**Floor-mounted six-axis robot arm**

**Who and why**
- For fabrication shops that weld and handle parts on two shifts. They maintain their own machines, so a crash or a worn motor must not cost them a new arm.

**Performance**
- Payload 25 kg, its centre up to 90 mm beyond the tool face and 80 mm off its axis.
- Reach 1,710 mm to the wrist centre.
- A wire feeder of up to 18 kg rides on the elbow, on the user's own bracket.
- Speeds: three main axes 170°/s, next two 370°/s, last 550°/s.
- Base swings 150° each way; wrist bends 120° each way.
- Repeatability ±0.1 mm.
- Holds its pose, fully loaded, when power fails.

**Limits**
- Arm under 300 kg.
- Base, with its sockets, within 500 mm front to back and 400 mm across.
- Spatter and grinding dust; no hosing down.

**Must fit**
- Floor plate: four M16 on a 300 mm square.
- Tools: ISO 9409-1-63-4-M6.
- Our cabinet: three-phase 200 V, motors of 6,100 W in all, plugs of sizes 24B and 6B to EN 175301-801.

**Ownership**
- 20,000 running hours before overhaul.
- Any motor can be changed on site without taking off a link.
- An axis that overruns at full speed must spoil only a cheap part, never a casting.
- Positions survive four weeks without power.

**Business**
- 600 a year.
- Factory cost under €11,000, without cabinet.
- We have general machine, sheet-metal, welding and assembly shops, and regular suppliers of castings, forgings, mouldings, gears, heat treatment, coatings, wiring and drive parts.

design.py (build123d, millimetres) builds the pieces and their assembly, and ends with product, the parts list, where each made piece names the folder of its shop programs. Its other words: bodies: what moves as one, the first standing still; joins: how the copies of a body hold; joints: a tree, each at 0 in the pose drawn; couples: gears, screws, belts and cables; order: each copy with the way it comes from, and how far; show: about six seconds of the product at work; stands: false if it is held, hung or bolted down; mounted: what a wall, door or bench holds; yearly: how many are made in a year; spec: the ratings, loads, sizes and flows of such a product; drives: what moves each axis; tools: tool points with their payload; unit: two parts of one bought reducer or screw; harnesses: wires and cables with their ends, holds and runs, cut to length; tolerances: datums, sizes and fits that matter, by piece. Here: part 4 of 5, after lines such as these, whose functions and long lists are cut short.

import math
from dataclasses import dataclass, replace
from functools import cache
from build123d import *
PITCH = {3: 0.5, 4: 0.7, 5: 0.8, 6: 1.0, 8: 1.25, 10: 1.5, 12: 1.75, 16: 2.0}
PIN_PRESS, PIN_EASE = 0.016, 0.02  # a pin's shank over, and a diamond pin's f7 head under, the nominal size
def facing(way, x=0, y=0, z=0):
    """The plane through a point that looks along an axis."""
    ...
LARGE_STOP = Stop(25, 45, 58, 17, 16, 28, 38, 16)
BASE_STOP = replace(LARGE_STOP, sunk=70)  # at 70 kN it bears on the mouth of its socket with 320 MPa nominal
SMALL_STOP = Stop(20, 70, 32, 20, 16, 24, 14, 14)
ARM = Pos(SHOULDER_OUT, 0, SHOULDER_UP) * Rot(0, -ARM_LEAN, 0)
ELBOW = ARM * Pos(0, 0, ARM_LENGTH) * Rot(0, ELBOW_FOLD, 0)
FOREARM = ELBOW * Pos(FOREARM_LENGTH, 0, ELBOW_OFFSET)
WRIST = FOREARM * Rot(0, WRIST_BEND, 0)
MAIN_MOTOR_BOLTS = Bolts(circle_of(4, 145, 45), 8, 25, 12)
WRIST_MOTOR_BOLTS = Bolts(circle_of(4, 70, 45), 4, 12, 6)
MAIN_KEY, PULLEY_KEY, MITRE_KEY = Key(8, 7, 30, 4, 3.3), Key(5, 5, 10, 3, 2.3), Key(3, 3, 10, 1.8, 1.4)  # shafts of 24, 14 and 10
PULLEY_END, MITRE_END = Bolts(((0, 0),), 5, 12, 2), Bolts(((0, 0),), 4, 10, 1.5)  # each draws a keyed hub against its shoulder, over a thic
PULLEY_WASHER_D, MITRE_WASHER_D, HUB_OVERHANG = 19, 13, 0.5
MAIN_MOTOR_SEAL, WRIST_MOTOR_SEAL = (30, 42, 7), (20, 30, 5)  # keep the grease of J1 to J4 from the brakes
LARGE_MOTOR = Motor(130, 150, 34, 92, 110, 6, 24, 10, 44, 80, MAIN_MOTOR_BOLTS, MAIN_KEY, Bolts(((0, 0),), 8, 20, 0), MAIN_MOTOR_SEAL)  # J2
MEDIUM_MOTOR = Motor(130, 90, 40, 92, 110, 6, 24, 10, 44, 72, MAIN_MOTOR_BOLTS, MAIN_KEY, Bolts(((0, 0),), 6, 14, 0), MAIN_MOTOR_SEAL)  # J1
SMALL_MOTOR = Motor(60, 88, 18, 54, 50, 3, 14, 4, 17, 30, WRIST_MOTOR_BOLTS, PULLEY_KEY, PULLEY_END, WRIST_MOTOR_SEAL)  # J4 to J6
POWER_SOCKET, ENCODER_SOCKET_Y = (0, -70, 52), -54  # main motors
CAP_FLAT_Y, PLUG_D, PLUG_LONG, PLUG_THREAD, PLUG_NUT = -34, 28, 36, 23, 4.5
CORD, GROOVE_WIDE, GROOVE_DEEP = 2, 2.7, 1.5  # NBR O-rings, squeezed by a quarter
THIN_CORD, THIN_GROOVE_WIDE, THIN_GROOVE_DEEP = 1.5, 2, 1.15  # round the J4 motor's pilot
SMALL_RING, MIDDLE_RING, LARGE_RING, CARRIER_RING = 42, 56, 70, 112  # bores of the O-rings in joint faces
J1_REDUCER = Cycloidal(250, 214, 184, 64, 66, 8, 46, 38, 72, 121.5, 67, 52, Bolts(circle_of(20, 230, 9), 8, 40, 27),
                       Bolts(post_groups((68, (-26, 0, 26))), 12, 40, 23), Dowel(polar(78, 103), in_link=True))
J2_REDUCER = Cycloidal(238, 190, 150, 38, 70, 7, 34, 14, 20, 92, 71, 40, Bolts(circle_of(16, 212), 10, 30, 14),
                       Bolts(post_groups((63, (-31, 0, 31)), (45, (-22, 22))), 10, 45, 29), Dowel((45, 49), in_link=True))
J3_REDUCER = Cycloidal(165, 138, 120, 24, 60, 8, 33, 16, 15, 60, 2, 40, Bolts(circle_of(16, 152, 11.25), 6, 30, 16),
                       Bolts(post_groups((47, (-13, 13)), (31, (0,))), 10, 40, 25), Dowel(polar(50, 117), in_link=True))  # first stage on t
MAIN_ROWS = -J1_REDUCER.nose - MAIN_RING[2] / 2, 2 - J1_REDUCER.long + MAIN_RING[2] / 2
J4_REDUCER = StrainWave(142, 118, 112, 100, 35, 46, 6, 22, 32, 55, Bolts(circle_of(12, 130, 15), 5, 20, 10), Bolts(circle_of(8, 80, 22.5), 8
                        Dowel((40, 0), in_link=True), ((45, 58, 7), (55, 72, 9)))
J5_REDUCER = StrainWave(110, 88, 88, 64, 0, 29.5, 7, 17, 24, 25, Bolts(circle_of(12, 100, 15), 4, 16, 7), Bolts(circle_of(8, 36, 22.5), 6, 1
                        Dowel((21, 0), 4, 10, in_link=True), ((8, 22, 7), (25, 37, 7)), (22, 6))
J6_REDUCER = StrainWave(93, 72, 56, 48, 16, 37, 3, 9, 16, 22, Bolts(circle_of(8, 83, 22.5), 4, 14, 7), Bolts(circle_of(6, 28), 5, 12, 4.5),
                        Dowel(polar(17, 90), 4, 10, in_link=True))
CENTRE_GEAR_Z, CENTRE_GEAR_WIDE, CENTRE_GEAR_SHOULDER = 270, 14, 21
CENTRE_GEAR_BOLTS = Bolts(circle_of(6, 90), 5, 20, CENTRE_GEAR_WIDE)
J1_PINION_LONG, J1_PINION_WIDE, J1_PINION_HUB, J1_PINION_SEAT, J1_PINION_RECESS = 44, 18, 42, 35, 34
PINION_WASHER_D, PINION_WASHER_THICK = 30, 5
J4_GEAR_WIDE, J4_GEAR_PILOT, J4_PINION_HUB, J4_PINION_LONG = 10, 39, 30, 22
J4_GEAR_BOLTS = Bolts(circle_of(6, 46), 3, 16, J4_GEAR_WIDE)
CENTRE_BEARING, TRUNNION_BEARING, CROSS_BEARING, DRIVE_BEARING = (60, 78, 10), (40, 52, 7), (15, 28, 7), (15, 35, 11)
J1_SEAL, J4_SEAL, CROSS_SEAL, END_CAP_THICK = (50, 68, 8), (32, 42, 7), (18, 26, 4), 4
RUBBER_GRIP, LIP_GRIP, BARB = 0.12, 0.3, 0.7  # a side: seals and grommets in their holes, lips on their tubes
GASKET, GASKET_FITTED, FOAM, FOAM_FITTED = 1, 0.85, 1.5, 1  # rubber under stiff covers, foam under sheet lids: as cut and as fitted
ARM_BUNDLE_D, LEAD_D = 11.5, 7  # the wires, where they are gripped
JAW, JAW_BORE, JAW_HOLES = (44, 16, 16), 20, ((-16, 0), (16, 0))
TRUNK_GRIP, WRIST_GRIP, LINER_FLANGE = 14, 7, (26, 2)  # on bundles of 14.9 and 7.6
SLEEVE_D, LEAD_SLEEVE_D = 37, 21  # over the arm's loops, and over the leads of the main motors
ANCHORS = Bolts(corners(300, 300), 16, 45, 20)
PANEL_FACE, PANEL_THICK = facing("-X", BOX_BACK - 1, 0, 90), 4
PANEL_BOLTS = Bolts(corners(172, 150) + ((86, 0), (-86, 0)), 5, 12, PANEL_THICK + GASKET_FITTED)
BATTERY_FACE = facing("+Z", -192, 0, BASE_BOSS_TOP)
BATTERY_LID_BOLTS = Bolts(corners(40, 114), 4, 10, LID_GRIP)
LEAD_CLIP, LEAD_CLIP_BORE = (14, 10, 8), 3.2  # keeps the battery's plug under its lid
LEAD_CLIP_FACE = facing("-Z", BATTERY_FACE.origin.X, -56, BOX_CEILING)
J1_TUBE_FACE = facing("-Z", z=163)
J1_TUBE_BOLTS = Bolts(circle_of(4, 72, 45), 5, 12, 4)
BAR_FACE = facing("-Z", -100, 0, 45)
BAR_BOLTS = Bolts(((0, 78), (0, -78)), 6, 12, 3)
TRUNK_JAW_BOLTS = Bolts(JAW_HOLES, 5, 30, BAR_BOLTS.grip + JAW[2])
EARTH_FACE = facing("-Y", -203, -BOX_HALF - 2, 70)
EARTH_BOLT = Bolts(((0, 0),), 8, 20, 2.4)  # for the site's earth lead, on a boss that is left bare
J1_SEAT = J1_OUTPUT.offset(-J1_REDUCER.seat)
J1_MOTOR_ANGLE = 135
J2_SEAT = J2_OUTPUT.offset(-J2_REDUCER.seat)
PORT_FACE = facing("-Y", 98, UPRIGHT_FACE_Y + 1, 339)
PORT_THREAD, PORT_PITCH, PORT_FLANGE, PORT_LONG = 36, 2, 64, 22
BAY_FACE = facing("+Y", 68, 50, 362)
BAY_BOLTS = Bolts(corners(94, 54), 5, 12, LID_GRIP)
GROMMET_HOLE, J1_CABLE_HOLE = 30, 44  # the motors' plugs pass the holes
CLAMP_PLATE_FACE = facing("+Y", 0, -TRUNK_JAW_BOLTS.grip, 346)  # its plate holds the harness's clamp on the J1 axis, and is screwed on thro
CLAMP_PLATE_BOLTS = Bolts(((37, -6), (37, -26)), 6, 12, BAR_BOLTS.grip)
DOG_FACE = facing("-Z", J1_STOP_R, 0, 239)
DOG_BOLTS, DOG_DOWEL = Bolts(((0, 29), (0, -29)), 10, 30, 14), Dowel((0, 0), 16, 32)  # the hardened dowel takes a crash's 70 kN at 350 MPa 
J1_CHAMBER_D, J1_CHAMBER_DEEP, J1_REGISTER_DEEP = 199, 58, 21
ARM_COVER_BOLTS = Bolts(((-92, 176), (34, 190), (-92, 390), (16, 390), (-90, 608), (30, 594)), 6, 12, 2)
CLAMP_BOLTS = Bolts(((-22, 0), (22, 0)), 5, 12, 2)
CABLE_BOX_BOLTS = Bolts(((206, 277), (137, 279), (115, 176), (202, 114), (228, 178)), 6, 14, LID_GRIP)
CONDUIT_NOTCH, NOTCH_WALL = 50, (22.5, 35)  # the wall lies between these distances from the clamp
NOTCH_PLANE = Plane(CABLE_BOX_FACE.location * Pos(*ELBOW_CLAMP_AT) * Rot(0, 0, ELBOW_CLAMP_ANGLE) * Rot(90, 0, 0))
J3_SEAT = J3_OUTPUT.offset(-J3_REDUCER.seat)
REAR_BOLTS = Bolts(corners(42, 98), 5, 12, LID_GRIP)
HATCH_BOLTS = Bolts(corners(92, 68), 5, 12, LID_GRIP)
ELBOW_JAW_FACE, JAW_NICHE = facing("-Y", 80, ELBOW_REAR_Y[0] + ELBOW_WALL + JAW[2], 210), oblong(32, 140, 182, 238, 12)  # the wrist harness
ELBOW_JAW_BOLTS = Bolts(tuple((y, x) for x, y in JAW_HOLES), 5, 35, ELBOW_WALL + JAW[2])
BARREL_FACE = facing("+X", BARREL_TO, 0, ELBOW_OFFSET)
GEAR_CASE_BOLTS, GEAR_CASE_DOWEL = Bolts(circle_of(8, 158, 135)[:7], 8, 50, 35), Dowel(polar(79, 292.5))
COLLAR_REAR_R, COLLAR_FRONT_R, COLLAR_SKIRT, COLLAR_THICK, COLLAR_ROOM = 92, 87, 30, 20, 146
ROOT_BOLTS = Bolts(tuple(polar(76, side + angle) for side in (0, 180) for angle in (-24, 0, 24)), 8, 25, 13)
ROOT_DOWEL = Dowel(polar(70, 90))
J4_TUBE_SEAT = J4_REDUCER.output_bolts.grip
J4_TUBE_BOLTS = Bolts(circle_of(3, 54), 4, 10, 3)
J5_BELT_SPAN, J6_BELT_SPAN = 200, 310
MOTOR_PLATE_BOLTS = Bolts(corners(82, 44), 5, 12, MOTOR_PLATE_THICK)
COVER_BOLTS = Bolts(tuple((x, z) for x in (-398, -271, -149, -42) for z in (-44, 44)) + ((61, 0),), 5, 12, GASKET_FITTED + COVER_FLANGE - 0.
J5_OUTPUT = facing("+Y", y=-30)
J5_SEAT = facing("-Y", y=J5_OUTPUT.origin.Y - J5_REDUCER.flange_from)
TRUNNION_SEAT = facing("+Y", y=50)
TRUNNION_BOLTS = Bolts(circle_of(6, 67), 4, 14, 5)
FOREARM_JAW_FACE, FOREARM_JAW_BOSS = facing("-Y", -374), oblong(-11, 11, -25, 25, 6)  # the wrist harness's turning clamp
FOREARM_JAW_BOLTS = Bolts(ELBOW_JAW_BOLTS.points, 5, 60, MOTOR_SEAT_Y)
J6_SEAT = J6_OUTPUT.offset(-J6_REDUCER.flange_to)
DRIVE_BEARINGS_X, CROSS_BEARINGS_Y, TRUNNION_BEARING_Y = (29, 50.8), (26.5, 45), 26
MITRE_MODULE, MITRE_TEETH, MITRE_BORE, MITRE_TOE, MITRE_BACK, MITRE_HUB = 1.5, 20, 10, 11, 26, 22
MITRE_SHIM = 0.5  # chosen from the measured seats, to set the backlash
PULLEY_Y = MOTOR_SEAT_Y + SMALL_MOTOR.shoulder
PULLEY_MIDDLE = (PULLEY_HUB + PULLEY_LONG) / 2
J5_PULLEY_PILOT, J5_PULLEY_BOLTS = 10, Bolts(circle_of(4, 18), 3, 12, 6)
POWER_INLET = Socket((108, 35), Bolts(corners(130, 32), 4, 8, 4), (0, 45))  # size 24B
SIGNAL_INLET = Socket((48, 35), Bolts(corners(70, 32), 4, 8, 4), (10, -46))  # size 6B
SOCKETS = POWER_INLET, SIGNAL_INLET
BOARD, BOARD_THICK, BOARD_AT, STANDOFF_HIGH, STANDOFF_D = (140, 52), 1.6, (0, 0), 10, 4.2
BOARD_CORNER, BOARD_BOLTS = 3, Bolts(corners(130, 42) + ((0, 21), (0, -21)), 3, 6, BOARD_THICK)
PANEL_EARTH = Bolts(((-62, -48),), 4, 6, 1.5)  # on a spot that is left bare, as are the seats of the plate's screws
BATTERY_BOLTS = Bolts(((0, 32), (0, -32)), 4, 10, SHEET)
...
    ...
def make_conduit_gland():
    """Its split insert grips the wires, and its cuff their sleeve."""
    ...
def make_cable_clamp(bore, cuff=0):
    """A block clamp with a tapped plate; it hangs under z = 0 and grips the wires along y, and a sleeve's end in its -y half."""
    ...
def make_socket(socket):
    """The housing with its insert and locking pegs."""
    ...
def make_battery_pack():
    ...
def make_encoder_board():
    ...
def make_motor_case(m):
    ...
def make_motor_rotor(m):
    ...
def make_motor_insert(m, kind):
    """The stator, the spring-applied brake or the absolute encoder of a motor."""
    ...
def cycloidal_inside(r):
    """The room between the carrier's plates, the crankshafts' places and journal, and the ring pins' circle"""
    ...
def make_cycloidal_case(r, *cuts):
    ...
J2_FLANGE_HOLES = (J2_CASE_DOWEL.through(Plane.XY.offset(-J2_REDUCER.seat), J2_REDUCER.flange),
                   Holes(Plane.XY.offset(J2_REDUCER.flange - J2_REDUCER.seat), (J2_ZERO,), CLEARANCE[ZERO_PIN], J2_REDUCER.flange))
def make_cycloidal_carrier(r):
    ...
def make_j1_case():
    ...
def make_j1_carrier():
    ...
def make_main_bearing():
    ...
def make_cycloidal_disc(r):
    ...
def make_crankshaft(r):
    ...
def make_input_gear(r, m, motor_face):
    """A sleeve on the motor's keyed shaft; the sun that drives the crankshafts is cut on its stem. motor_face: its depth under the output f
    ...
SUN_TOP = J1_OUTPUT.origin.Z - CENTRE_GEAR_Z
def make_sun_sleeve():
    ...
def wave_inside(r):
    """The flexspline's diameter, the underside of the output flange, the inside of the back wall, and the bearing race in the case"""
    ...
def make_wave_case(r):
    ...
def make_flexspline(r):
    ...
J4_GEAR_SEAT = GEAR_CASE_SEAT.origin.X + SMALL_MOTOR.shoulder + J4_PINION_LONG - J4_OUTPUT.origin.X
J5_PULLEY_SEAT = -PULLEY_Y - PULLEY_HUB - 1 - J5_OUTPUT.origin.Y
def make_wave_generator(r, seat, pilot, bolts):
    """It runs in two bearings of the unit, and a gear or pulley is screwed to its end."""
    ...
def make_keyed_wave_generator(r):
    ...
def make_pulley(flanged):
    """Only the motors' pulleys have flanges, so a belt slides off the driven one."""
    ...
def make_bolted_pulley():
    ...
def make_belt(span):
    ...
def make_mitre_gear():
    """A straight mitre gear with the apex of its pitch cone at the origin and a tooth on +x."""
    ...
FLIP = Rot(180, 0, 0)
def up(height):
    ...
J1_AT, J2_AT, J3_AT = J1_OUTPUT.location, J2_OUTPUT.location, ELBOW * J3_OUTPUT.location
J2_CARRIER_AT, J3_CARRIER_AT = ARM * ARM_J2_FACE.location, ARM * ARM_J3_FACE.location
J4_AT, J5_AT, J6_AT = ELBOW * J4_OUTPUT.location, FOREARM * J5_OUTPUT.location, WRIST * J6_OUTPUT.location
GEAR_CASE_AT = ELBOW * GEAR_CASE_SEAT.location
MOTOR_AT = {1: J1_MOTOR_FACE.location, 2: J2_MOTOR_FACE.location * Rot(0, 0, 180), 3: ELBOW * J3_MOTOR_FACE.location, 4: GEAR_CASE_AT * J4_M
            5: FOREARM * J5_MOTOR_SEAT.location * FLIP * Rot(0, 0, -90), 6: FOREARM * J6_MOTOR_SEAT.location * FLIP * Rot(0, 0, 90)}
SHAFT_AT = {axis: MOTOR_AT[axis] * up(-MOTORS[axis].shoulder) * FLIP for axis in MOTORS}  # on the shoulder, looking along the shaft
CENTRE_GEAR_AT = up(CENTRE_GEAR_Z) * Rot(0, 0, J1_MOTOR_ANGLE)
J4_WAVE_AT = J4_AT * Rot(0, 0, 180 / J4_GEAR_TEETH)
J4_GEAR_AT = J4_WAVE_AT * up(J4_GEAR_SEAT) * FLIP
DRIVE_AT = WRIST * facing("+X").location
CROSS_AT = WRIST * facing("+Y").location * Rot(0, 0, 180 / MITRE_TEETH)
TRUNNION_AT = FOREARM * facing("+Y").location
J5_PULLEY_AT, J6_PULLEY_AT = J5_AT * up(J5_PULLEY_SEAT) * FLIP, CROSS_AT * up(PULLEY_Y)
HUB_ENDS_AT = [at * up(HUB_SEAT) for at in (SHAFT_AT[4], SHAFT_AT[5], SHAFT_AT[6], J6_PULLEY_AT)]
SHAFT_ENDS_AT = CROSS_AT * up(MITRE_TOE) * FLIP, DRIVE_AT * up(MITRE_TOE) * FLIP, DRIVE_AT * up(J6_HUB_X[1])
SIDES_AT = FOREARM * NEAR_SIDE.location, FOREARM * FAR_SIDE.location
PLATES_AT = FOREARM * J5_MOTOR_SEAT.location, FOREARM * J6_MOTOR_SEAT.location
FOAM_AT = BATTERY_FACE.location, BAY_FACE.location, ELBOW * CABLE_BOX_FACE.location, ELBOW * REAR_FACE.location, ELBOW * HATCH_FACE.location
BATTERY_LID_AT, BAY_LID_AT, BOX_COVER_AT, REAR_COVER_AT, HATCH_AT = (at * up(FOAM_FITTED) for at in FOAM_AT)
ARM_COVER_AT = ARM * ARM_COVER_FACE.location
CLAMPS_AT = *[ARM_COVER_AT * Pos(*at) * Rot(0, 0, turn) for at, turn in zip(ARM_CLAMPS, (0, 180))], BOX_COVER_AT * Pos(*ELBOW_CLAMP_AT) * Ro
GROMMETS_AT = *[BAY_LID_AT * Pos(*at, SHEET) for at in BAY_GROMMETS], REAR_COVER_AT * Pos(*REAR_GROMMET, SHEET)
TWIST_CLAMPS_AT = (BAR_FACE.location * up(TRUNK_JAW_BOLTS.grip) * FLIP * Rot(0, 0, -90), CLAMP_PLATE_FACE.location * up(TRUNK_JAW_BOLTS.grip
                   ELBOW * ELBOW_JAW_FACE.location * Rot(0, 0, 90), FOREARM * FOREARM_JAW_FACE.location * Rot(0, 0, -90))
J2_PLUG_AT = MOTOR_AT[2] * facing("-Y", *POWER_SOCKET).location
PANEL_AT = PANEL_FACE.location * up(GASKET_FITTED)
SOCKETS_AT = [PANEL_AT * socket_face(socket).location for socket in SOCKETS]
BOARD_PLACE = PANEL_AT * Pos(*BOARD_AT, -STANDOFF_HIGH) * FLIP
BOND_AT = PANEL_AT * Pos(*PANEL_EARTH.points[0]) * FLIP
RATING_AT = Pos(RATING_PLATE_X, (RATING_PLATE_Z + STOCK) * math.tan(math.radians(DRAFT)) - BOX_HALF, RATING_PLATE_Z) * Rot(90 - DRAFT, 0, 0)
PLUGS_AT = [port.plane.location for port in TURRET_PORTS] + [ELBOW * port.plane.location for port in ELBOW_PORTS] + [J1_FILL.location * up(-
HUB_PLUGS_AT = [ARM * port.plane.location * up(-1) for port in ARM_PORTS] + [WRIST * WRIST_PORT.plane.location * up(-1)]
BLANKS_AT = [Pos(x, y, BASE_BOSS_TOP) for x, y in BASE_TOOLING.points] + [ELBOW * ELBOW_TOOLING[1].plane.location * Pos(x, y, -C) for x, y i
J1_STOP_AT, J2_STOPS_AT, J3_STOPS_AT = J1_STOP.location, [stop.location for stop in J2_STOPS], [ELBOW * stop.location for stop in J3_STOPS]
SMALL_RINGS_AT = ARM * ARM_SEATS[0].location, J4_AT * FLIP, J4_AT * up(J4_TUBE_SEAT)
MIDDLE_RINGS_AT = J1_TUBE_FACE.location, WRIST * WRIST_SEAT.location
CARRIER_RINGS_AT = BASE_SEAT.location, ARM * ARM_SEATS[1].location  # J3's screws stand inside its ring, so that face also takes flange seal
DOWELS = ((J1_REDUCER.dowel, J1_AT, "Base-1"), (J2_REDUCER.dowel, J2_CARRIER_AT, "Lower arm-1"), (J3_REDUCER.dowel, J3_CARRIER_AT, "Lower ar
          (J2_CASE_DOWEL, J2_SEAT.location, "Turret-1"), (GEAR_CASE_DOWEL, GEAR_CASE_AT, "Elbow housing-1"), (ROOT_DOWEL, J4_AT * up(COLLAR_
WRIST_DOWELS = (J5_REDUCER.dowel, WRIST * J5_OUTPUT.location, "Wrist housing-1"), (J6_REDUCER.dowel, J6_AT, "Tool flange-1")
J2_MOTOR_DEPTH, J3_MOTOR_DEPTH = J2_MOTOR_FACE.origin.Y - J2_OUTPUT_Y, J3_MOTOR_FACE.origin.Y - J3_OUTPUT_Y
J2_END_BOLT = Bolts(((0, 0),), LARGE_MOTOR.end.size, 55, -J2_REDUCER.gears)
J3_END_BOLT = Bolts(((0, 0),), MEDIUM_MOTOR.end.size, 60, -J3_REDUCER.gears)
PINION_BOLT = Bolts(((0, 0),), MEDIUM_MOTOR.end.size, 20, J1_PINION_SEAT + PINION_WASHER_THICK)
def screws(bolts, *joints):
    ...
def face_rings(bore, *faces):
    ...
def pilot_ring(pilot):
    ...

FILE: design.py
def buffers(stop, *seats):
    return [seat * up(stop.band_from) * make_buffer(stop) for seat in seats]


def dowels(*joints):
    return [pin.place(joint) * make_diamond_pin(pin.d, pin.long) for pin, joint, _ in joints]


def keys(shaft, *seats):
    return [shaft * seat.plane.location * up(-seat.key.in_shaft) * make_key(seat.key) for seat in seats]


def input_bearing(r, at, rear, outer):
    return at * up(1 - r.long if rear else wave_inside(r)[1]) * make_bearing_ring(r.bearings[rear], outer)


def discs(reducer, at):
    return [at * up(cycloidal_inside(reducer)[0] + z) * make_cycloidal_disc(reducer) for z in (0.5, 11.5)]


def crankshafts(reducer, at):
    return [at * Pos(x, y) * make_crankshaft(reducer) for x, y in cycloidal_inside(reducer)[2]]


if __name__ == "__main__":
    forearm_cover = make_forearm_cover()
    assembly = Compound(children=[
        Location() * make_base(),  # Base-1
        *[at * make_anchor_screw() for at in ANCHORS.places(Location())],  # Anchor screw
        *[at * make_grease_plug() for at in BLANKS_AT],  # Blanking plug
        *dowels(*DOWELS),  # Dowel
        RATING_AT * make_rating_plate(),  # Rating plate-1
        EARTH_FACE.location * make_ring(8.4, 15, EARTH_BOLT.grip),  # Earth washer-1
        *screws(EARTH_BOLT, EARTH_FACE.location),  # Earth screw
        PANEL_FACE.location * make_connector_gasket(),  # Connector gasket-1
        PANEL_AT * make_connector_plate(),  # Connector plate-1
        *screws(PANEL_BOLTS, PANEL_FACE.location),  # Connector plate screw
        SOCKETS_AT[0] * make_socket(POWER_INLET),  # Power socket-1
        SOCKETS_AT[1] * make_socket(SIGNAL_INLET),  # Signal socket-1
        *[screw for socket, at in zip(SOCKETS, SOCKETS_AT) for screw in screws(socket.bolts, at)],  # Socket screw
        BOND_AT * make_ring(4.3, 8, PANEL_EARTH.grip),  # Bonding washer-1
        BOND_AT * up(PANEL_EARTH.grip) * make_cap_screw(PANEL_EARTH.size, PANEL_EARTH.length),  # Bonding screw-1
        *[PANEL_AT * Pos(x, y, PANEL_THICK) * FLIP * make_ring(3, STANDOFF_D, STANDOFF_HIGH + PANEL_THICK) for x, y in STANDOFFS],  # Standoff
        BOARD_PLACE * make_encoder_board(),  # Encoder board-1
        *screws(BOARD_BOLTS, BOARD_PLACE),  # Board screw
        FOAM_AT[0] * make_battery_gasket(),  # Battery gasket-1
        BATTERY_LID_AT * make_battery_lid(),  # Battery lid-1
        *screws(BATTERY_LID_BOLTS, BATTERY_FACE.location),  # Battery lid screw
        BATTERY_LID_AT * make_battery_pack(),  # Battery pack-1
        *screws(BATTERY_BOLTS, BATTERY_LID_AT),  # Battery screw
        LEAD_CLIP_FACE.location * make_lead_clip(),  # Lead clip-1
        BAR_FACE.location * make_harness_bar(),  # Harness bar-1
        *screws(BAR_BOLTS, BAR_FACE.location),  # Bar screw
        *[at * make_clamp_half(False) for at in TWIST_CLAMPS_AT],  # Clamp half
        *[at * FLIP * make_clamp_half(True) for at in TWIST_CLAMPS_AT],  # Tapped clamp half
        *[at * make_clamp_liner(TRUNK_GRIP) for at in TWIST_CLAMPS_AT[:2]],  # Trunk liner
        *[at * make_clamp_liner(WRIST_GRIP) for at in TWIST_CLAMPS_AT[2:]],  # Wrist liner
        *screws(TRUNK_JAW_BOLTS, *TWIST_CLAMPS_AT[:2]),  # Trunk clamp screw
        J1_TUBE_FACE.location * make_j1_cable_tube(),  # J1 cable tube-1
        *screws(J1_TUBE_BOLTS, J1_TUBE_FACE.location),  # J1 tube screw
        J1_STOP_AT * make_base_stop_post(),  # Base stop post-1
        *buffers(BASE_STOP, J1_STOP_AT),  # J1 buffer
        *face_rings(SMALL_RING, *SMALL_RINGS_AT),  # Small O-ring
        *face_rings(MIDDLE_RING, *MIDDLE_RINGS_AT),  # Middle O-ring
        *face_rings(LARGE_RING, WRIST * J6_SEAT.location),  # Large O-ring
        *face_rings(CARRIER_RING, *CARRIER_RINGS_AT),  # Carrier O-ring

        *[MOTOR_AT[axis] * make_motor_case(MEDIUM_MOTOR) for axis in (1, 3)],  # Medium motor case
        *[MOTOR_AT[axis] * make_motor_rotor(MEDIUM_MOTOR) for axis in (1, 3)],  # Medium motor rotor
        *[MOTOR_AT[axis] * make_motor_insert(MEDIUM_MOTOR, "stator") for axis in (1, 3)],  # Medium motor stator
        *[MOTOR_AT[axis] * make_motor_insert(MEDIUM_MOTOR, "brake") for axis in (1, 3)],  # Medium motor brake
        *[MOTOR_AT[axis] * make_motor_insert(MEDIUM_MOTOR, "encoder") for axis in (1, 3)],  # Medium motor encoder
        MOTOR_AT[2] * make_motor_case(LARGE_MOTOR),  # Large motor case-1
        MOTOR_AT[2] * make_motor_rotor(LARGE_MOTOR),  # Large motor rotor-1
        MOTOR_AT[2] * make_motor_insert(LARGE_MOTOR, "stator"),  # Large motor stator-1
        MOTOR_AT[2] * make_motor_insert(LARGE_MOTOR, "brake"),  # Large motor brake-1
        MOTOR_AT[2] * make_motor_insert(LARGE_MOTOR, "encoder"),  # Large motor encoder-1
        J2_PLUG_AT * make_power_plug(),  # J2 power plug-1
        *[MOTOR_AT[axis] * make_motor_case(SMALL_MOTOR) for axis in (4, 5, 6)],  # Small motor case
        *[MOTOR_AT[axis] * make_motor_rotor(SMALL_MOTOR) for axis in (4, 5, 6)],  # Small motor rotor
        *[MOTOR_AT[axis] * make_motor_insert(SMALL_MOTOR, "stator") for axis in (4, 5, 6)],  # Small motor stator
        *[MOTOR_AT[axis] * make_motor_insert(SMALL_MOTOR, "brake") for axis in (4, 5, 6)],  # Small motor brake
        *[MOTOR_AT[axis] * make_motor_insert(SMALL_MOTOR, "encoder") for axis in (4, 5, 6)],  # Small motor encoder
        *[MOTOR_AT[axis] * up(-MEDIUM_MOTOR.pilot_high / 2) * pilot_ring(MEDIUM_MOTOR.pilot) for axis in (1, 2, 3)],  # Motor O-ring
        *[MOTOR_AT[axis] * up(-MEDIUM_MOTOR.pilot_high) * make_lip_seal(MAIN_MOTOR_SEAL) for axis in (1, 2, 3)],  # Motor lip seal
        MOTOR_AT[4] * up(-SMALL_MOTOR.pilot_high) * make_lip_seal(WRIST_MOTOR_SEAL),  # J4 motor lip seal-1
        *screws(MAIN_MOTOR_BOLTS, MOTOR_AT[1], MOTOR_AT[2], MOTOR_AT[3]),  # Main motor screw
        *screws(WRIST_MOTOR_BOLTS, MOTOR_AT[4], MOTOR_AT[5], MOTOR_AT[6]),  # Wrist motor screw

        J1_AT * make_j1_case(),  # J1 reducer case-1
        J1_AT * make_j1_carrier(),  # J1 carrier-1
        *[J1_AT * up(z) * make_main_bearing() for z in MAIN_ROWS],  # J1 main bearing
        *discs(J1_REDUCER, J1_AT),  # J1 cycloidal disc
        *crankshafts(J1_REDUCER, J1_AT),  # J1 crankshaft
        J1_AT * Rot(0, 0, -J1_MOTOR_ANGLE) * make_sun_sleeve(),  # J1 input sleeve-1
        J1_SEAT.location * up(-6) * pilot_ring(J1_REDUCER.body_d),  # J1 O-ring-1
        *screws(J1_REDUCER.case_bolts, J1_SEAT.location),  # J1 case screw
        *screws(J1_REDUCER.output_bolts, J1_AT),  # J1 output screw
        CENTRE_GEAR_AT * make_centre_gear(),  # Centre gear-1
        *screws(CENTRE_GEAR_BOLTS, CENTRE_GEAR_AT),  # Centre gear screw
        CENTRE_GEAR_AT * up(CENTRE_GEAR_SHOULDER) * make_bearing_ring(CENTRE_BEARING, False),  # Centre bearing inner-1
        CENTRE_GEAR_AT * up(CENTRE_GEAR_SHOULDER) * make_bearing_ring(CENTRE_BEARING, True),  # Centre bearing outer-1
        J1_SEAT.location * up(-J1_CHAMBER_DEEP - 14) * FLIP * make_lip_seal(J1_SEAL),  # J1 lip seal-1
        SHAFT_AT[1] * FLIP * make_j1_pinion(),  # J1 pinion-1
        SHAFT_AT[1] * up(J1_PINION_SEAT) * make_ring(6.4, PINION_WASHER_D, PINION_WASHER_THICK),  # Pinion washer-1
        *screws(PINION_BOLT, SHAFT_AT[1]),  # Pinion screw

        Location() * make_turret(),  # Turret-1
        DOG_FACE.location * make_stop_dog(),  # Stop dog-1
        *screws(DOG_BOLTS, DOG_FACE.location),  # Dog screw
        DOG_FACE.location * up(-DOG_DOWEL.long / 2) * make_dowel(DOG_DOWEL.d + PIN_PRESS, DOG_DOWEL.long),  # Dog dowel-1
        *[at * make_large_stop_post() for at in J2_STOPS_AT],  # Large stop post
        *buffers(LARGE_STOP, *J2_STOPS_AT),  # J2 buffer
        PORT_FACE.location * make_conduit_gland(),  # Conduit gland-1
        CLAMP_PLATE_FACE.location * make_clamp_plate(),  # Clamp plate-1
        *screws(CLAMP_PLATE_BOLTS, CLAMP_PLATE_FACE.location),  # Clamp plate screw
        FOAM_AT[1] * make_bay_gasket(),  # Bay gasket-1
        BAY_LID_AT * make_bay_lid(),  # Bay lid-1
        *screws(BAY_BOLTS, BAY_FACE.location),  # Bay lid screw
        *[at * make_grommet() for at in GROMMETS_AT],  # Grommet
        *[at * make_grease_plug() for at in PLUGS_AT],  # Grease plug

        J2_AT * make_cycloidal_case(J2_REDUCER, *J2_FLANGE_HOLES),  # J2 reducer case-1
        J2_CARRIER_AT * make_cycloidal_carrier(J2_REDUCER),  # J2 carrier-1
        *discs(J2_REDUCER, J2_CARRIER_AT),  # J2 cycloidal disc
        *crankshafts(J2_REDUCER, J2_CARRIER_AT),  # J2 crankshaft
        J2_AT * Rot(0, 0, 180) * make_input_gear(J2_REDUCER, LARGE_MOTOR, J2_MOTOR_DEPTH),  # J2 input sleeve-1
        *screws(J2_END_BOLT, J2_AT),  # J2 end screw
        J2_SEAT.location * up(-6) * pilot_ring(J2_REDUCER.body_d),  # J2 O-ring-1
        *screws(J2_REDUCER.case_bolts, J2_SEAT.location),  # J2 case screw
        *screws(J2_REDUCER.output_bolts, J2_CARRIER_AT),  # J2 output screw

        ARM * make_lower_arm(),  # Lower arm-1
        *[at * make_grease_plug() for at in HUB_PLUGS_AT],  # Hub plug
        ARM_COVER_AT * make_arm_cover(),  # Arm cover-1
        *screws(ARM_COVER_BOLTS, ARM_COVER_AT),  # Arm cover screw
        *[at * make_cable_clamp(ARM_BUNDLE_D, SLEEVE_D) for at in CLAMPS_AT],  # Cable clamp
        *screws(CLAMP_BOLTS, *CLAMPS_AT),  # Clamp screw

        J3_AT * make_cycloidal_case(J3_REDUCER),  # J3 reducer case-1
        J3_CARRIER_AT * make_cycloidal_carrier(J3_REDUCER),  # J3 carrier-1
        *discs(J3_REDUCER, J3_CARRIER_AT),  # J3 cycloidal disc
        *crankshafts(J3_REDUCER, J3_CARRIER_AT),  # J3 crankshaft
        J3_AT * Rot(0, 0, 90) * make_input_gear(J3_REDUCER, MEDIUM_MOTOR, J3_MOTOR_DEPTH),  # J3 input sleeve-1
        *screws(J3_END_BOLT, J3_AT),  # J3 end screw
        ELBOW * J3_SEAT.location * up(-6) * pilot_ring(J3_REDUCER.body_d),  # J3 O-ring-1
        *screws(J3_REDUCER.case_bolts, ELBOW * J3_SEAT.location),  # J3 case screw
        *screws(J3_REDUCER.output_bolts, J3_CARRIER_AT),  # J3 output screw

        ELBOW * make_elbow_housing(),  # Elbow housing-1
        ELBOW * NOTCH_PLANE.location * make_notch_grommet(),  # Notch grommet-1
        FOAM_AT[2] * make_cable_box_gasket(),  # Cable box gasket-1
        BOX_COVER_AT * make_cable_box_cover(),  # Cable box cover-1
        *screws(CABLE_BOX_BOLTS, FOAM_AT[2]),  # Box cover screw
        FOAM_AT[3] * make_rear_gasket(),  # Rear gasket-1
        REAR_COVER_AT * make_elbow_rear_cover(),  # Elbow rear cover-1
        *screws(REAR_BOLTS, FOAM_AT[3]),  # Rear cover screw
        FOAM_AT[4] * make_hatch_gasket(),  # Hatch gasket-1
        HATCH_AT * make_motor_hatch(),  # Motor hatch-1
        *screws(HATCH_BOLTS, FOAM_AT[4]),  # Hatch screw
        *screws(ELBOW_JAW_BOLTS, ELBOW * ELBOW_JAW_FACE.location),  # Elbow clamp screw
        *buffers(SMALL_STOP, *J3_STOPS_AT),  # J3 buffer
        *[at * make_small_stop_post() for at in J3_STOPS_AT],  # Small stop post
        *[at * make_stop_bush() for at in J3_STOPS_AT],  # Stop bush

        GEAR_CASE_AT * make_j4_gear_case(),  # J4 gear case-1
        *screws(GEAR_CASE_BOLTS, GEAR_CASE_AT),  # Gear case screw
        GEAR_CASE_AT * up(J4_SEAL[2]) * FLIP * make_lip_seal(J4_SEAL),  # J4 lip seal-1
        *face_rings(J4_REDUCER.pilot_d, ELBOW * BARREL_FACE.location),  # J4 O-ring
        MOTOR_AT[4] * up(-THIN_GROOVE_DEEP / 2) * make_o_ring(SMALL_MOTOR.pilot, THIN_CORD),  # J4 motor O-ring-1
        SHAFT_AT[4] * make_j4_pinion(),  # J4 pinion-1
        J4_GEAR_AT * make_j4_gear(),  # J4 gear-1
        *screws(J4_GEAR_BOLTS, J4_GEAR_AT),  # J4 gear screw
        J4_AT * make_wave_case(J4_REDUCER),  # J4 reducer case-1
        J4_AT * make_flexspline(J4_REDUCER),  # J4 flexspline-1
        J4_WAVE_AT * make_wave_generator(J4_REDUCER, J4_GEAR_SEAT, J4_GEAR_PILOT, J4_GEAR_BOLTS),  # J4 wave generator-1
        input_bearing(J4_REDUCER, J4_AT, False, False),  # J4 front bearing inner-1
        input_bearing(J4_REDUCER, J4_AT, False, True),  # J4 front bearing outer-1
        input_bearing(J4_REDUCER, J4_AT, True, False),  # J4 rear bearing inner-1
        input_bearing(J4_REDUCER, J4_AT, True, True),  # J4 rear bearing outer-1
        *screws(J4_REDUCER.case_bolts, ELBOW * BARREL_FACE.location),  # J4 case screw
        *screws(J4_REDUCER.output_bolts, J4_AT),  # J4 output screw
        J4_AT * make_collar(),  # Collar-1
        J4_AT * up(J4_TUBE_SEAT) * make_j4_cable_tube(),  # J4 cable tube-1
        *screws(J4_TUBE_BOLTS, J4_AT * up(J4_TUBE_SEAT)),  # J4 tube screw

        FOREARM * make_forearm(),  # Forearm-1
        *screws(FOREARM_JAW_BOLTS, FOREARM * FOREARM_JAW_FACE.location),  # Forearm clamp screw
        *screws(ROOT_BOLTS, J4_AT * up(COLLAR_THICK)),  # Root screw
        *[at * make_cover_gasket() for at in SIDES_AT],  # Cover gasket
        *[at * up(GASKET_FITTED) * forearm_cover for at in SIDES_AT],  # Forearm cover
        *screws(COVER_BOLTS, *SIDES_AT),  # Forearm cover screw
        *[at * make_motor_plate() for at in PLATES_AT],  # Motor plate
        *screws(MOTOR_PLATE_BOLTS, *PLATES_AT),  # Motor plate screw
        *[SHAFT_AT[axis] * make_pulley(True) for axis in (5, 6)],  # Pulley
        J5_PULLEY_AT * make_bolted_pulley(),  # J5 pulley-1
        *screws(J5_PULLEY_BOLTS, J5_PULLEY_AT),  # J5 pulley screw

        J6_PULLEY_AT * make_pulley(False),  # J6 pulley-1
        *keys(CROSS_AT, PULLEY_KEYSEAT),  # Pulley key
        FOREARM * facing("-Y", -J5_BELT_SPAN / 2, -PULLEY_Y - PULLEY_MIDDLE).location * make_belt(J5_BELT_SPAN),  # J5 belt-1
        FOREARM * facing("+Y", -J6_BELT_SPAN / 2, PULLEY_Y + PULLEY_MIDDLE).location * make_belt(J6_BELT_SPAN),  # J6 belt-1
        *[at * make_ring(5.3, PULLEY_WASHER_D, PULLEY_END.grip) for at in HUB_ENDS_AT],  # Hub washer
        *screws(PULLEY_END, *HUB_ENDS_AT),  # Hub screw

        J5_AT * make_wave_case(J5_REDUCER),  # J5 reducer case-1
        WRIST * J5_OUTPUT.location * make_flexspline(J5_REDUCER),  # J5 flexspline-1
        J5_AT * make_wave_generator(J5_REDUCER, J5_PULLEY_SEAT, J5_PULLEY_PILOT, J5_PULLEY_BOLTS),  # J5 wave generator-1
        input_bearing(J5_REDUCER, J5_AT, False, False),  # J5 front bearing inner-1
        input_bearing(J5_REDUCER, J5_AT, False, True),  # J5 front bearing outer-1
        input_bearing(J5_REDUCER, J5_AT, True, False),  # J5 rear bearing inner-1
        input_bearing(J5_REDUCER, J5_AT, True, True),  # J5 rear bearing outer-1
        *screws(J5_REDUCER.case_bolts, FOREARM * J5_SEAT.location),  # J5 case screw
        *screws(J5_REDUCER.output_bolts, WRIST * J5_OUTPUT.location),  # J5 output screw
        TRUNNION_AT * make_trunnion(),  # Trunnion-1
        *screws(TRUNNION_BOLTS, FOREARM * TRUNNION_SEAT.location),  # Trunnion screw
        TRUNNION_AT * up(TRUNNION_BEARING_Y) * make_bearing_ring(TRUNNION_BEARING, False),  # Trunnion bearing inner-1
        TRUNNION_AT * up(TRUNNION_BEARING_Y) * make_bearing_ring(TRUNNION_BEARING, True),  # Trunnion bearing outer-1
        CROSS_AT * make_cross_shaft(),  # Cross shaft-1
        CROSS_AT * up(CROSS_BEARINGS_Y[0]) * make_bearing_ring(CROSS_BEARING, False),  # Cross bearing inner-1
        CROSS_AT * up(CROSS_BEARINGS_Y[0]) * make_bearing_ring(CROSS_BEARING, True),  # Cross bearing outer-1
        CROSS_AT * up(CROSS_BEARINGS_Y[1]) * make_bearing_ring(CROSS_BEARING, False),  # Sealed cross bearing inner-1
        CROSS_AT * up(CROSS_BEARINGS_Y[1]) * make_bearing_ring(CROSS_BEARING, True),  # Sealed cross bearing outer-1
        *[at * make_mitre_gear() for at in (CROSS_AT, DRIVE_AT)],  # Mitre gear
        *[at * up(MITRE_BACK) * make_ring(MITRE_BORE + 0.1, 18, MITRE_SHIM) for at in (CROSS_AT, DRIVE_AT)],  # Mitre shim
        *[*keys(CROSS_AT, MITRE_KEYSEAT), *keys(DRIVE_AT, MITRE_KEYSEAT, WAVE_KEYSEAT)],  # Shaft key
        *[at * make_ring(4.3, MITRE_WASHER_D, MITRE_END.grip) for at in SHAFT_ENDS_AT],  # Shaft washer
        *screws(MITRE_END, *SHAFT_ENDS_AT),  # Shaft screw
        TRUNNION_AT * up(CROSS_SEAL_Y) * make_lip_seal(CROSS_SEAL),  # Cross lip seal-1
        *dowels(*WRIST_DOWELS),  # Wrist dowel

        WRIST * make_wrist_housing(),  # Wrist housing-1
        DRIVE_AT * make_drive_shaft(),  # Drive shaft-1
        *[DRIVE_AT * up(x) * make_bearing_ring(DRIVE_BEARING, False) for x in DRIVE_BEARINGS_X],  # Drive bearing inner
        *[DRIVE_AT * up(x) * make_bearing_ring(DRIVE_BEARING, True) for x in DRIVE_BEARINGS_X],  # Drive bearing outer
        J6_AT * make_wave_case(J6_REDUCER),  # J6 reducer case-1
        J6_AT * make_flexspline(J6_REDUCER),  # J6 flexspline-1
        J6_AT * make_keyed_wave_generator(J6_REDUCER),  # J6 wave generator-1
        J6_AT * up(-END_CAP_THICK) * make_ring(0, J6_REDUCER.bore + 2 * RUBBER_GRIP, END_CAP_THICK),  # J6 end cap-1
        *screws(J6_REDUCER.case_bolts, WRIST * J6_SEAT.location),  # J6 case screw
        *screws(J6_REDUCER.output_bolts, J6_AT),  # J6 output screw
        J6_AT * make_tool_flange(),  # Tool flange-1
    ])


# ================================================================ the product

IVORY, BLACK, DARK_STEEL, PALE_RUBBER = "#e2e8d0 paint", "black paint", "blackened steel", "#d5d9c6 rubber"
SHEET_STEEL, GEAR_STEEL, SHAFT_STEEL, CAST_ALLOY = "mild steel S235", "case-hardening steel 16MnCr5", "alloy steel 42CrMo4", "aluminium A356"
MADE = {
    "Base": ("ductile iron", IVORY), "Turret": ("ductile iron", IVORY), "Lower arm": ("ductile iron", IVORY),
    "Elbow housing": (CAST_ALLOY, IVORY), "Forearm": (CAST_ALLOY, IVORY), "Wrist housing": (CAST_ALLOY, IVORY), "Forearm cover": (CAST_ALLOY, IVORY),
    "Collar": ("aluminium 6061-T6", IVORY), "J4 gear case": ("aluminium 6061-T6", "aluminium"),
    "Centre gear": (GEAR_STEEL, "steel"), "J1 pinion": (GEAR_STEEL, "steel"), "J4 gear": (GEAR_STEEL, "steel"), "J4 pinion": (GEAR_STEEL, "steel"),
    "Trunnion": (SHAFT_STEEL, "steel"), "Cross shaft": (SHAFT_STEEL, "steel"), "Drive shaft": (SHAFT_STEEL, "steel"), "Tool flange": (SHAFT_STEEL, DARK_STEEL),
    "J1 cable tube": ("steel C45", "steel"), "J4 cable tube": ("steel C45", "steel"), "Stop dog": (SHAFT_STEEL, DARK_STEEL),
    "Arm cover": (SHEET_STEEL, IVORY), "Cable box cover": (SHEET_STEEL, IVORY), "Elbow rear cover": (SHEET_STEEL, IVORY), "Bay lid": (SHEET_STEEL, IVORY),
    "Battery lid": (SHEET_STEEL, IVORY), "Connector plate": (SHEET_STEEL, IVORY),
    "Motor plate": (SHEET_STEEL, "zinc steel"), "Harness bar": (SHEET_STEEL, "zinc steel"), "Clamp plate": (SHEET_STEEL, "zinc steel"),
    "Rating plate": ("aluminium 5052-H32", "#4a5254 paint"), "Cover gasket": ("rubber NBR", PALE_RUBBER), "Encoder board": ("FR4", "green plastic"),
    "Base stop post": (SHAFT_STEEL, IVORY), "Large stop post": (SHAFT_STEEL, IVORY), "Small stop post": (SHAFT_STEEL, DARK_STEEL),
    "Connector gasket": ("rubber NBR", PALE_RUBBER), **{f"{lid} gasket": ("foam", PALE_RUBBER) for lid in ("Battery", "Bay", "Cable box", "Rear", "Hatch")},
    "Motor hatch": (SHEET_STEEL, IVORY), "Stop bush": (SHAFT_STEEL, IVORY),
}
CYCLOIDALS = {1: (J1_REDUCER, "hollow cycloidal reducer size 150, ratio 36.75, with angular-contact main bearings", (6500, 7200, 1260, 380, 800)),
              2: (J2_REDUCER, "cycloidal reducer size 160, ratio 145, 1570 N m, with angular-contact main bearings", (6500, 6000, 880, 480, 260)),
              3: (J3_REDUCER, "cycloidal reducer size 50, ratio 121, 500 N m, with angular-contact main bearings", (2600, 2500, 480, 190, 240))}  # grams: case, carrier, disc, crankshaft, input
STRAIN_WAVES = {4: (J4_REDUCER, "hollow strain wave reducer size 32, ratio 50, with crossed roller bearing and two input bearings", (2300, 900, 600)),
                5: (J5_REDUCER, "flat strain wave reducer size 25, ratio 80, with crossed roller bearing and two sealed input bearings", (980, 280, 220)),
                6: (J6_REDUCER, "strain wave reducer size 20, ratio 50, with crossed roller bearing", (680, 190, 110))}  # grams: case, flexspline, wave generator
INPUT_RING_GRAMS = {4: ((12, 28), (24, 59)), 5: ((3, 9), (6, 16))}  # front and rear bearing: inner and outer ring
SERVOS = {"Large": (LARGE_MOTOR, "AC servomotor 200 V 2500 W 11.9 N m, 5000 rpm at most, with 24 V brake 16 N m and 17-bit absolute encoder", (2500, 3300, 4000, 1300, 150)),
          "Medium": (MEDIUM_MOTOR, "AC servomotor 200 V 1200 W 5.7 N m, 5000 rpm at most, with 24 V brake 7 N m and 17-bit absolute encoder", (1900, 1800, 2500, 800, 150)),
          "Small": (SMALL_MOTOR, "AC servomotor 200 V 400 W 1.27 N m, 6000 rpm at most, with 24 V brake 1.3 N m and 17-bit absolute encoder", (380, 400, 560, 220, 40))}
MOTOR_PARTS = "case", "rotor", "stator", "brake", "encoder"
MOTOR_COPY = {1: ("Medium", 1), 2: ("Large", 1), 3: ("Medium", 2), 4: ("Small", 1), 5: ("Small", 2), 6: ("Small", 3)}
MOTOR_LIP_SEALS = {1: "Motor lip seal-1", 2: "Motor lip seal-2", 3: "Motor lip seal-3", 4: "J4 motor lip seal-1"}  # the motors of J5 and J6 drive dry belts
EARTHING = "Earth screw", "Bonding screw"
PAINTED_OVER = "Root screw", "J3 output screw", "J3 case screw"
SCREWS = {
    "Earth screw": EARTH_BOLT, "Connector plate screw": PANEL_BOLTS, "Socket screw": POWER_INLET.bolts, "Bonding screw": PANEL_EARTH, "Board screw": BOARD_BOLTS,
    "Battery lid screw": BATTERY_LID_BOLTS, "Battery screw": BATTERY_BOLTS, "Bar screw": BAR_BOLTS, "J1 tube screw": J1_TUBE_BOLTS,
    "Main motor screw": MAIN_MOTOR_BOLTS, "Wrist motor screw": WRIST_MOTOR_BOLTS, "Centre gear screw": CENTRE_GEAR_BOLTS, "Pinion screw": PINION_BOLT, "Dog screw": DOG_BOLTS,
    "Bay lid screw": BAY_BOLTS, "J2 end screw": J2_END_BOLT, "Arm cover screw": ARM_COVER_BOLTS, "Clamp screw": CLAMP_BOLTS, "J3 end screw": J3_END_BOLT,
    "Box cover screw": CABLE_BOX_BOLTS, "Rear cover screw": REAR_BOLTS, "Gear case screw": GEAR_CASE_BOLTS, "Hatch screw": HATCH_BOLTS,
    "J4 gear screw": J4_GEAR_BOLTS, "J4 tube screw": J4_TUBE_BOLTS, "Root screw": ROOT_BOLTS, "Forearm cover screw": COVER_BOLTS, "Motor plate screw": MOTOR_PLATE_BOLTS, "Trunnion screw": TRUNNION_BOLTS,
    "Hub screw": PULLEY_END, "Shaft screw": MITRE_END, "J5 pulley screw": J5_PULLEY_BOLTS, "Anchor screw": ANCHORS,
    "Trunk clamp screw": TRUNK_JAW_BOLTS, "Elbow clamp screw": ELBOW_JAW_BOLTS, "Forearm clamp screw": FOREARM_JAW_BOLTS, "Clamp plate screw": CLAMP_PLATE_BOLTS,
    **{f"J{axis} case screw": unit[0].case_bolts for axis, unit in (CYCLOIDALS | STRAIN_WAVES).items()},
    **{f"J{axis} output screw": unit[0].output_bolts for axis, unit in (CYCLOIDALS | STRAIN_WAVES).items()},
}


def point(place, x=0, y=0, z=0):
    return [round(v, 3) for v in (place * Pos(x, y, z)).position]


def way(place, x=0, y=0, z=1):
    return [round(v, 6) for v in ((place * Pos(x, y, z)).position - place.position).normalized()]


def tapped_holes(bolts, start=0, end=None):
    end = start - bolts.thread if end is None else end
    return [{"male": False, "d": bolts.size, "pitch": PITCH[bolts.size], "from": [x, y, start], "to": [x, y, end]} for x, y in bolts.points]


def bought(name, grams, material="steel", finish="steel", **more):
    return {"bought": name, "grams": grams, "material": material, "finish": finish, **more}


def piece_list():
    pieces = {name: {"folder": name.lower().replace(" ", "_"), "material": material, "finish": finish} for name, (material, finish) in MADE.items()}
    pieces |= {name: {"bought": f"ISO4762 M{bolts.size}x{bolts.length}" + " with thread lock" * (name not in EARTHING), "finish": IVORY if name in PAINTED_OVER else DARK_STEEL}
               for name, bolts in SCREWS.items()}
    for size, (m, name, grams) in SERVOS.items():
        for part, weight, finish in zip(MOTOR_PARTS, grams, (BLACK, "steel", "copper", "steel", "black plastic")):
            pieces[f"{size} motor {part}"] = bought(name, weight, "aluminium" if part == "case" else "steel", finish)
        pieces[f"{size} motor rotor"]["threads"] = tapped_holes(m.end, -m.shaft_long, m.end.thread - m.shaft_long)
    pieces["Large motor case"]["threads"] = [{"male": True, "d": PLUG_THREAD, "pitch": 1, "from": point(Pos(POWER_SOCKET), y=5), "to": list(POWER_SOCKET)}]
    for axis, (r, name, grams) in CYCLOIDALS.items():
        for part, weight in zip(("reducer case", "carrier", "cycloidal disc", "crankshaft", "input sleeve"), grams):
            pieces[f"J{axis} {part}"] = bought(name, weight, finish=IVORY if part == "reducer case" else "steel")
        pieces[f"J{axis} carrier"]["threads"] = tapped_holes(r.output_bolts)
        pieces[f"J{axis} O-ring"] = {"bought": f"ORING {r.body_d - 2 * GROOVE_DEEP:g}x{CORD}"}
    pieces["J1 main bearing"] = bought(CYCLOIDALS[1][1], 680)
    pieces["J1 input sleeve"]["threads"] = tapped_holes(CENTRE_GEAR_BOLTS, SUN_TOP, SUN_TOP + 7.5)
    for axis, (r, name, grams) in STRAIN_WAVES.items():
        for part, weight in zip(("reducer case", "flexspline", "wave generator"), grams):
            pieces[f"J{axis} {part}"] = bought(name, weight, finish=DARK_STEEL if part == "reducer case" else "steel")
        pieces[f"J{axis} flexspline"]["threads"] = tapped_holes(r.output_bolts)
        for side, weights in zip(("front", "rear"), INPUT_RING_GRAMS.get(axis, ())):
            pieces |= {f"J{axis} {side} bearing {half}": bought(name, weight) for half, weight in zip(("inner", "outer"), weights)}
    pieces["J4 wave generator"]["threads"] = tapped_holes(J4_GEAR_BOLTS, J4_GEAR_SEAT, J4_GEAR_SEAT + J4_GEAR_BOLTS.thread)
    pieces["J5 wave generator"]["threads"] = tapped_holes(J5_PULLEY_BOLTS, J5_PULLEY_SEAT, J5_PULLEY_SEAT + J5_PULLEY_BOLTS.thread)
    for half in ("inner", "outer"):
        pieces[f"Centre bearing {half}"] = bought("ball bearing 6812, 60 x 78 x 10", 52)
        pieces[f"Trunnion bearing {half}"] = bought("sealed ball bearing 6808, 40 x 52 x 7", 17)
        pieces[f"Cross bearing {half}"] = {"bought": "BEARING 6902"}
        pieces[f"Sealed cross bearing {half}"] = bought("sealed ball bearing 6902-2RS, 15 x 28 x 7, greased for life", 5 if half == "inner" else 11)
        pieces[f"Drive bearing {half}"] = {"bought": "BEARING 6202"}
    return pieces | {
        "Motor O-ring": {"bought": f"ORING {MEDIUM_MOTOR.pilot - 2 * GROOVE_DEEP:g}x{CORD}"},
        **{f"{name} O-ring": {"bought": f"ORING {bore}x{CORD}"} for name, bore in (("Small", SMALL_RING), ("Middle", MIDDLE_RING), ("Large", LARGE_RING), ("Carrier", CARRIER_RING), ("J4", J4_REDUCER.pilot_d))},
        "J4 motor O-ring": {"bought": f"ORING {SMALL_MOTOR.pilot}x{THIN_CORD}"},
        "J2 power plug": bought("circular power plug M23, 6 contacts, 630 V 28 A", 70, "aluminium", "black plastic",
                                threads=[{"male": False, "d": PLUG_THREAD, "pitch": 1, "from": [0, 0, -PLUG_NUT], "to": [0, 0, 0]}]),
        "Anchor screw": bought(f"socket head anchor screw M{ANCHORS.size} x {ANCHORS.length}, grade 12.9", 80, finish=DARK_STEEL),
        "Earth washer": bought("serrated lock washer DIN 6798 A 8.4", 1),
        "Bonding washer": bought("serrated lock washer DIN 6798 A 4.3", 0.2),
        "Pinion washer": bought(f"shaft end washer 6.4 x {PINION_WASHER_D} x {PINION_WASHER_THICK}", 25),
        "Standoff": {"bought": f"STANDOFF M3x{STANDOFF_HIGH + PANEL_THICK}"},
        "Dog dowel": bought(f"hardened dowel pin ISO 8734 A {DOG_DOWEL.d} m6 x {DOG_DOWEL.long}", 50),
        **{name: bought(f"hardened diamond locating pin {pin.d} x {pin.long}", grams) for name, pin, grams in (("Dowel", ROOT_DOWEL, 2.8), ("Wrist dowel", J6_REDUCER.dowel, 0.8))},
        **{name: bought(f"parallel key DIN 6885 A {key.wide} x {key.high} x {key.long}", grams) for name, key, grams in (("Pulley key", PULLEY_KEY, 1.8), ("Shaft key", MITRE_KEY, 0.7))},
        "Hub washer": bought(f"shaft end washer 5.3 x {PULLEY_WASHER_D} x {PULLEY_END.grip}", 4),
        "Shaft washer": bought(f"shaft end washer 4.3 x {MITRE_WASHER_D} x {MITRE_END.grip}", 1.4),
        "Mitre shim": bought(f"shim ring {MITRE_BORE} x 18 x {MITRE_SHIM}, from a set in steps of 0.05", 0.7),
        "J6 end cap": bought(f"sealing cap {J6_REDUCER.bore} x {END_CAP_THICK}", 2, "rubber NBR", "black rubber"),
        "Cross lip seal": bought("radial shaft seal 18 x 26 x 4", 2, "rubber NBR", "black rubber"),
        "J1 lip seal": bought("radial shaft seal 50 x 68 x 8", 22, "rubber NBR", "black rubber"),
        "J4 lip seal": bought("radial shaft seal 32 x 42 x 7", 8, "rubber NBR", "black rubber"),
        "Motor lip seal": bought("radial shaft seal 30 x 42 x 7", 11, "rubber FKM", "black rubber"),
        "J4 motor lip seal": bought("radial shaft seal 20 x 30 x 5", 4, "rubber FKM", "black rubber"),
        "J1 buffer": bought("urethane sleeve 16 x 28 x 16, 95 Shore A", 8, "TPU", "black rubber"),
        "J2 buffer": bought("urethane sleeve 16 x 28 x 16, 95 Shore A", 8, "TPU", "#a9ab92 plastic"),
        "J3 buffer": bought("urethane sleeve 16 x 24 x 14, 95 Shore A", 4, "TPU", "black rubber"),
        **{name: bought("taper plug DIN 906 M10x1 with thread sealant", 4, finish=finish, threads=[{"male": True, "d": 10, "pitch": 1, "from": [0, 0, 0], "to": [0, 0, -8]}])
           for name, finish in (("Grease plug", DARK_STEEL), ("Hub plug", IVORY), ("Blanking plug", IVORY))},
        "Conduit gland": bought(f"split conduit gland M{PORT_THREAD} with {ARM_BUNDLE_D} mm strain relief insert", 60, "PA6", "black plastic", threads=[{"male": True, "d": PORT_THREAD, "pitch": PORT_PITCH, "from": [0, 0, 0], "to": [0, 0, -12]}]),
        "Clamp half": bought(f"aluminium block clamp half, bore {JAW_BORE}, plain", 22, "aluminium", "aluminium"),
        "Tapped clamp half": bought(f"aluminium block clamp half, bore {JAW_BORE}, tapped M5", 22, "aluminium", "aluminium", threads=tapped_holes(TRUNK_JAW_BOLTS, 0, JAW[2])),
        **{f"{name} liner": bought(f"slit rubber insert for block clamps, {JAW_BORE} x {bore}", 7, "rubber NBR", "black rubber") for name, bore in (("Trunk", TRUNK_GRIP), ("Wrist", WRIST_GRIP))},
        "Lead clip": bought(f"self-adhesive latching cable clip {LEAD_CLIP_BORE} mm", 1, "PA6", "white plastic"),
        "Notch grommet": bought(f"split slide-in grommet {CONDUIT_NOTCH} x {CONDUIT_NOTCH} x {SLEEVE_D}", 28, "rubber NBR", "black rubber"),
        "Grommet": bought(f"split cable grommet {GROMMET_HOLE} x {LEAD_D} with {LEAD_SLEEVE_D} mm sleeve cuff", 10, "rubber NBR", "black rubber"),
        "Cable clamp": bought(f"two-part cable block clamp {ARM_BUNDLE_D} mm with {SLEEVE_D} mm sleeve cuff and tapped plate", 60, "PA6", "black plastic", threads=tapped_holes(CLAMP_BOLTS)),
        "Power socket": bought("modular heavy-duty bulkhead socket size 24B, 12 crimp contacts 830 V 40 A and 24 crimp contacts 400 V 16 A", 330, "aluminium", "grey paint"),
        "Signal socket": bought("heavy-duty bulkhead socket size 6B, 24 crimp contacts, 250 V 10 A", 140, "aluminium", "grey paint"),
        "Battery pack": bought("encoder backup pack, primary lithium 3.6 V 3.6 Ah with fuse, in holder", 55, "PA6", "black plastic", threads=tapped_holes(BATTERY_BOLTS)),
        "Pulley": bought("timing pulley HTD 5M, 24 teeth, flanged, keyed bore 14 H7", 40, "aluminium", "aluminium"),
        "J5 pulley": bought("timing pulley HTD 5M, 24 teeth, plain, bore 10 H7 and four screw holes", 20, "aluminium", "aluminium"),
        "J6 pulley": bought("timing pulley HTD 5M, 24 teeth, plain, keyed bore 14 H7", 30, "aluminium", "aluminium"),
        "J5 belt": bought("timing belt HTD 520-5M-9", 18, "rubber CR", "black rubber"),
        "J6 belt": bought("timing belt HTD 740-5M-9", 26, "rubber CR", "black rubber"),
        "Mitre gear": bought("hardened mitre gear, module 1.5, 20 teeth, keyed bore 10 H7", 38),
    }


def copies(name, count, first=1):
    return [f"{name}-{k}" for k in range(first, first + count)]


def bolted(name, pattern=1):
    """The copies of a screw that stand in its first, second or third pattern."""
    count = len(SCREWS[name].points)
    return copies(name, count, (pattern - 1) * count + 1)


def motor(axis, part):
    size, copy = MOTOR_COPY[axis]
    return f"{size} motor {part}-{copy}"


def motor_screws(axis):
    return bolted("Main motor screw", axis) if axis <= 3 else bolted("Wrist motor screw", axis - 3)


def motor_seals(axis):
    return ([MOTOR_LIP_SEALS[axis]] if axis in MOTOR_LIP_SEALS else []) + [f"Motor O-ring-{axis}"] * (axis <= 3)


def motor_fixed(axis):
    return [motor(axis, part) for part in MOTOR_PARTS if part != "rotor"] + motor_screws(axis) + motor_seals(axis)


def carrier_parts(axis):
    return [f"J{axis} carrier-1", *copies(f"J{axis} cycloidal disc", 2), *copies(f"J{axis} crankshaft", 3)]


def case_parts(axis):
    return [f"J{axis} reducer case-1", *bolted(f"J{axis} case screw")] + [f"J{axis} O-ring-1"] * (axis <= 4)


def bearing(name, copy=1):
    return [f"{name} bearing inner-{copy}", f"{name} bearing outer-{copy}"]


LINERS = *copies("Trunk liner", 2), *copies("Wrist liner", 2)


def clamp_parts(copy):
    return [f"Clamp half-{copy}", LINERS[copy - 1], f"Tapped clamp half-{copy}"]


def hinge(name, on, moves, place, **more):
    return {"name": name, "type": "hinge", "on": on, "moves": moves, "at": point(place), "axis": way(place), **more}


def put(what, place=None, travel=60):
    """A step of assembly: the copies come in against a place's z, or along it if the travel is negative."""
    step = {"put": [what] if isinstance(what, str) else what}
    return step if place is None else step | {"from": way(place, z=travel), "travel": abs(travel)}


def screw_in(name, place, pattern=1):
    return put(bolted(name, pattern), place, SCREWS[name].length + 20)


def group(name, place, travel, *steps):
    return {"group": name, "steps": list(steps)}, put(f"@{name}", place, travel)


def whole_motor(axis):
    steps = [put([motor(axis, part) for part in MOTOR_PARTS])]
    return steps + [put(seal, MOTOR_AT[axis], -50) for seal in motor_seals(axis)]


def whole_reducer(axis):
    if axis in STRAIN_WAVES:
        return [f"J{axis} reducer case-1", f"J{axis} flexspline-1", f"J{axis} wave generator-1"] + [*bearing(f"J{axis} front"), *bearing(f"J{axis} rear")] * (axis in INPUT_RING_GRAMS)
    return [f"J{axis} reducer case-1", *carrier_parts(axis), f"J{axis} input sleeve-1"] + copies("J1 main bearing", 2) * (axis == 1)


def main_joint(axis, place):
    """Reducer and motor of the shoulder or the elbow. When a motor is changed, the input sleeve comes out with it."""
    return (*group(f"J{axis} reducer", place, 110, put(whole_reducer(axis)), put(f"J{axis} O-ring-1", place, -130)), screw_in(f"J{axis} case screw", place),
            *group(f"J{axis} motor", MOTOR_AT[axis], 120, *whole_motor(axis)), put(motor_screws(axis), MOTOR_AT[axis], 190), screw_in(f"J{axis} end screw", place))


def end_screw(name, copy):
    place = (HUB_ENDS_AT if name == "Hub" else SHAFT_ENDS_AT)[copy - 1]
    return put(f"{name} washer-{copy}", place, 30), put(f"{name} screw-{copy}", place, 40)


def mitre(copy, shaft):
    return put(f"Mitre shim-{copy}", shaft, -25), put(f"Shaft key-{copy}", shaft * RADIAL, 15), put(f"Mitre gear-{copy}", shaft, -25), *end_screw("Shaft", copy)


def belt_drive(axis):
    """The belt is laid between the flanges of the motor's pulley and slid onto the plain one; the motor plate is then drawn back and screwed down."""
    side, place = axis - 4, PLATES_AT[axis - 5]
    return (*group(f"J{axis} motor", place, 130, *whole_motor(axis), put(f"Motor plate-{side}", place, 30), put(motor_screws(axis), MOTOR_AT[axis], 120),
                   put(f"Pulley-{side}", place, 25), *end_screw("Hub", side + 1)),
            {"put": [f"J{axis} belt-1"], "in_place": "wound"}, screw_in("Motor plate screw", place, side))


def stops(axis, posts, place):
    return put(posts, place, 90), put(copies(f"J{axis} buffer", len(posts)), place, 30)


def close_clamp(copy):
    """The slit liner goes round the laid wires at their mark, and the halves round the liner."""
    (half, liner, tapped), place = clamp_parts(copy), TWIST_CLAMPS_AT[copy - 1]
    return put(liner), put(half, place, 25), put(tapped, place, -25)


def led_in(name, place, moves, *steps):
    """A group that comes in through a window; the moves lead from its place outward."""
    return {"group": name, "steps": list(steps)}, {"put": [f"@{name}"], "path": [[math.hypot(*move) * part for part in way(place, *move)] for move in moves]}


RADIAL, FLOOR = Rot(0, 90, 0), Location()
ORDER = [
    put("Base-1"), put("Dowel-1", FLOOR, 20), put(copies("Blanking plug", 3), FLOOR, 20), *stops(1, ["Base stop post-1"], FLOOR), put("Carrier O-ring-1", FLOOR),
    *group("turret", FLOOR, 60, put("Turret-1"), put("J1 lip seal-1", J1_AT, 100), put("Dog dowel-1", J1_AT, 30), put("Dowel-5", J2_AT, 20),
           *group("J1 reducer", J1_AT, 100, put(whole_reducer(1)), put("J1 O-ring-1", FLOOR), put("Centre gear-1", FLOOR), screw_in("Centre gear screw", FLOOR), put(bearing("Centre"), FLOOR)),
           screw_in("J1 case screw", J1_AT), put("Stop dog-1", J1_AT), screw_in("Dog screw", J1_AT)),
    screw_in("J1 output screw", J1_AT), put("Middle O-ring-1", J1_AT, 180), put("J1 cable tube-1", J1_AT, 320), screw_in("J1 tube screw", J1_AT),
    *main_joint(2, J2_AT),
    *stops(2, copies("Large stop post", 2), J2_AT),
    *group("J1 motor", FLOOR, 140, *whole_motor(1), put("J1 pinion-1", J1_AT), put("Pinion washer-1", J1_AT), screw_in("Pinion screw", J1_AT)), put(motor_screws(1), FLOOR, 150),
    *group("lower arm", J2_AT, 60, put("Lower arm-1"), put(copies("Dowel", 2, 2), J2_AT, -20), put(["Small O-ring-1", "Carrier O-ring-2"], J2_AT, -30),
           *[put(f"Hub plug-{k}", HUB_PLUGS_AT[k - 1], 20) for k in (1, 2)]),
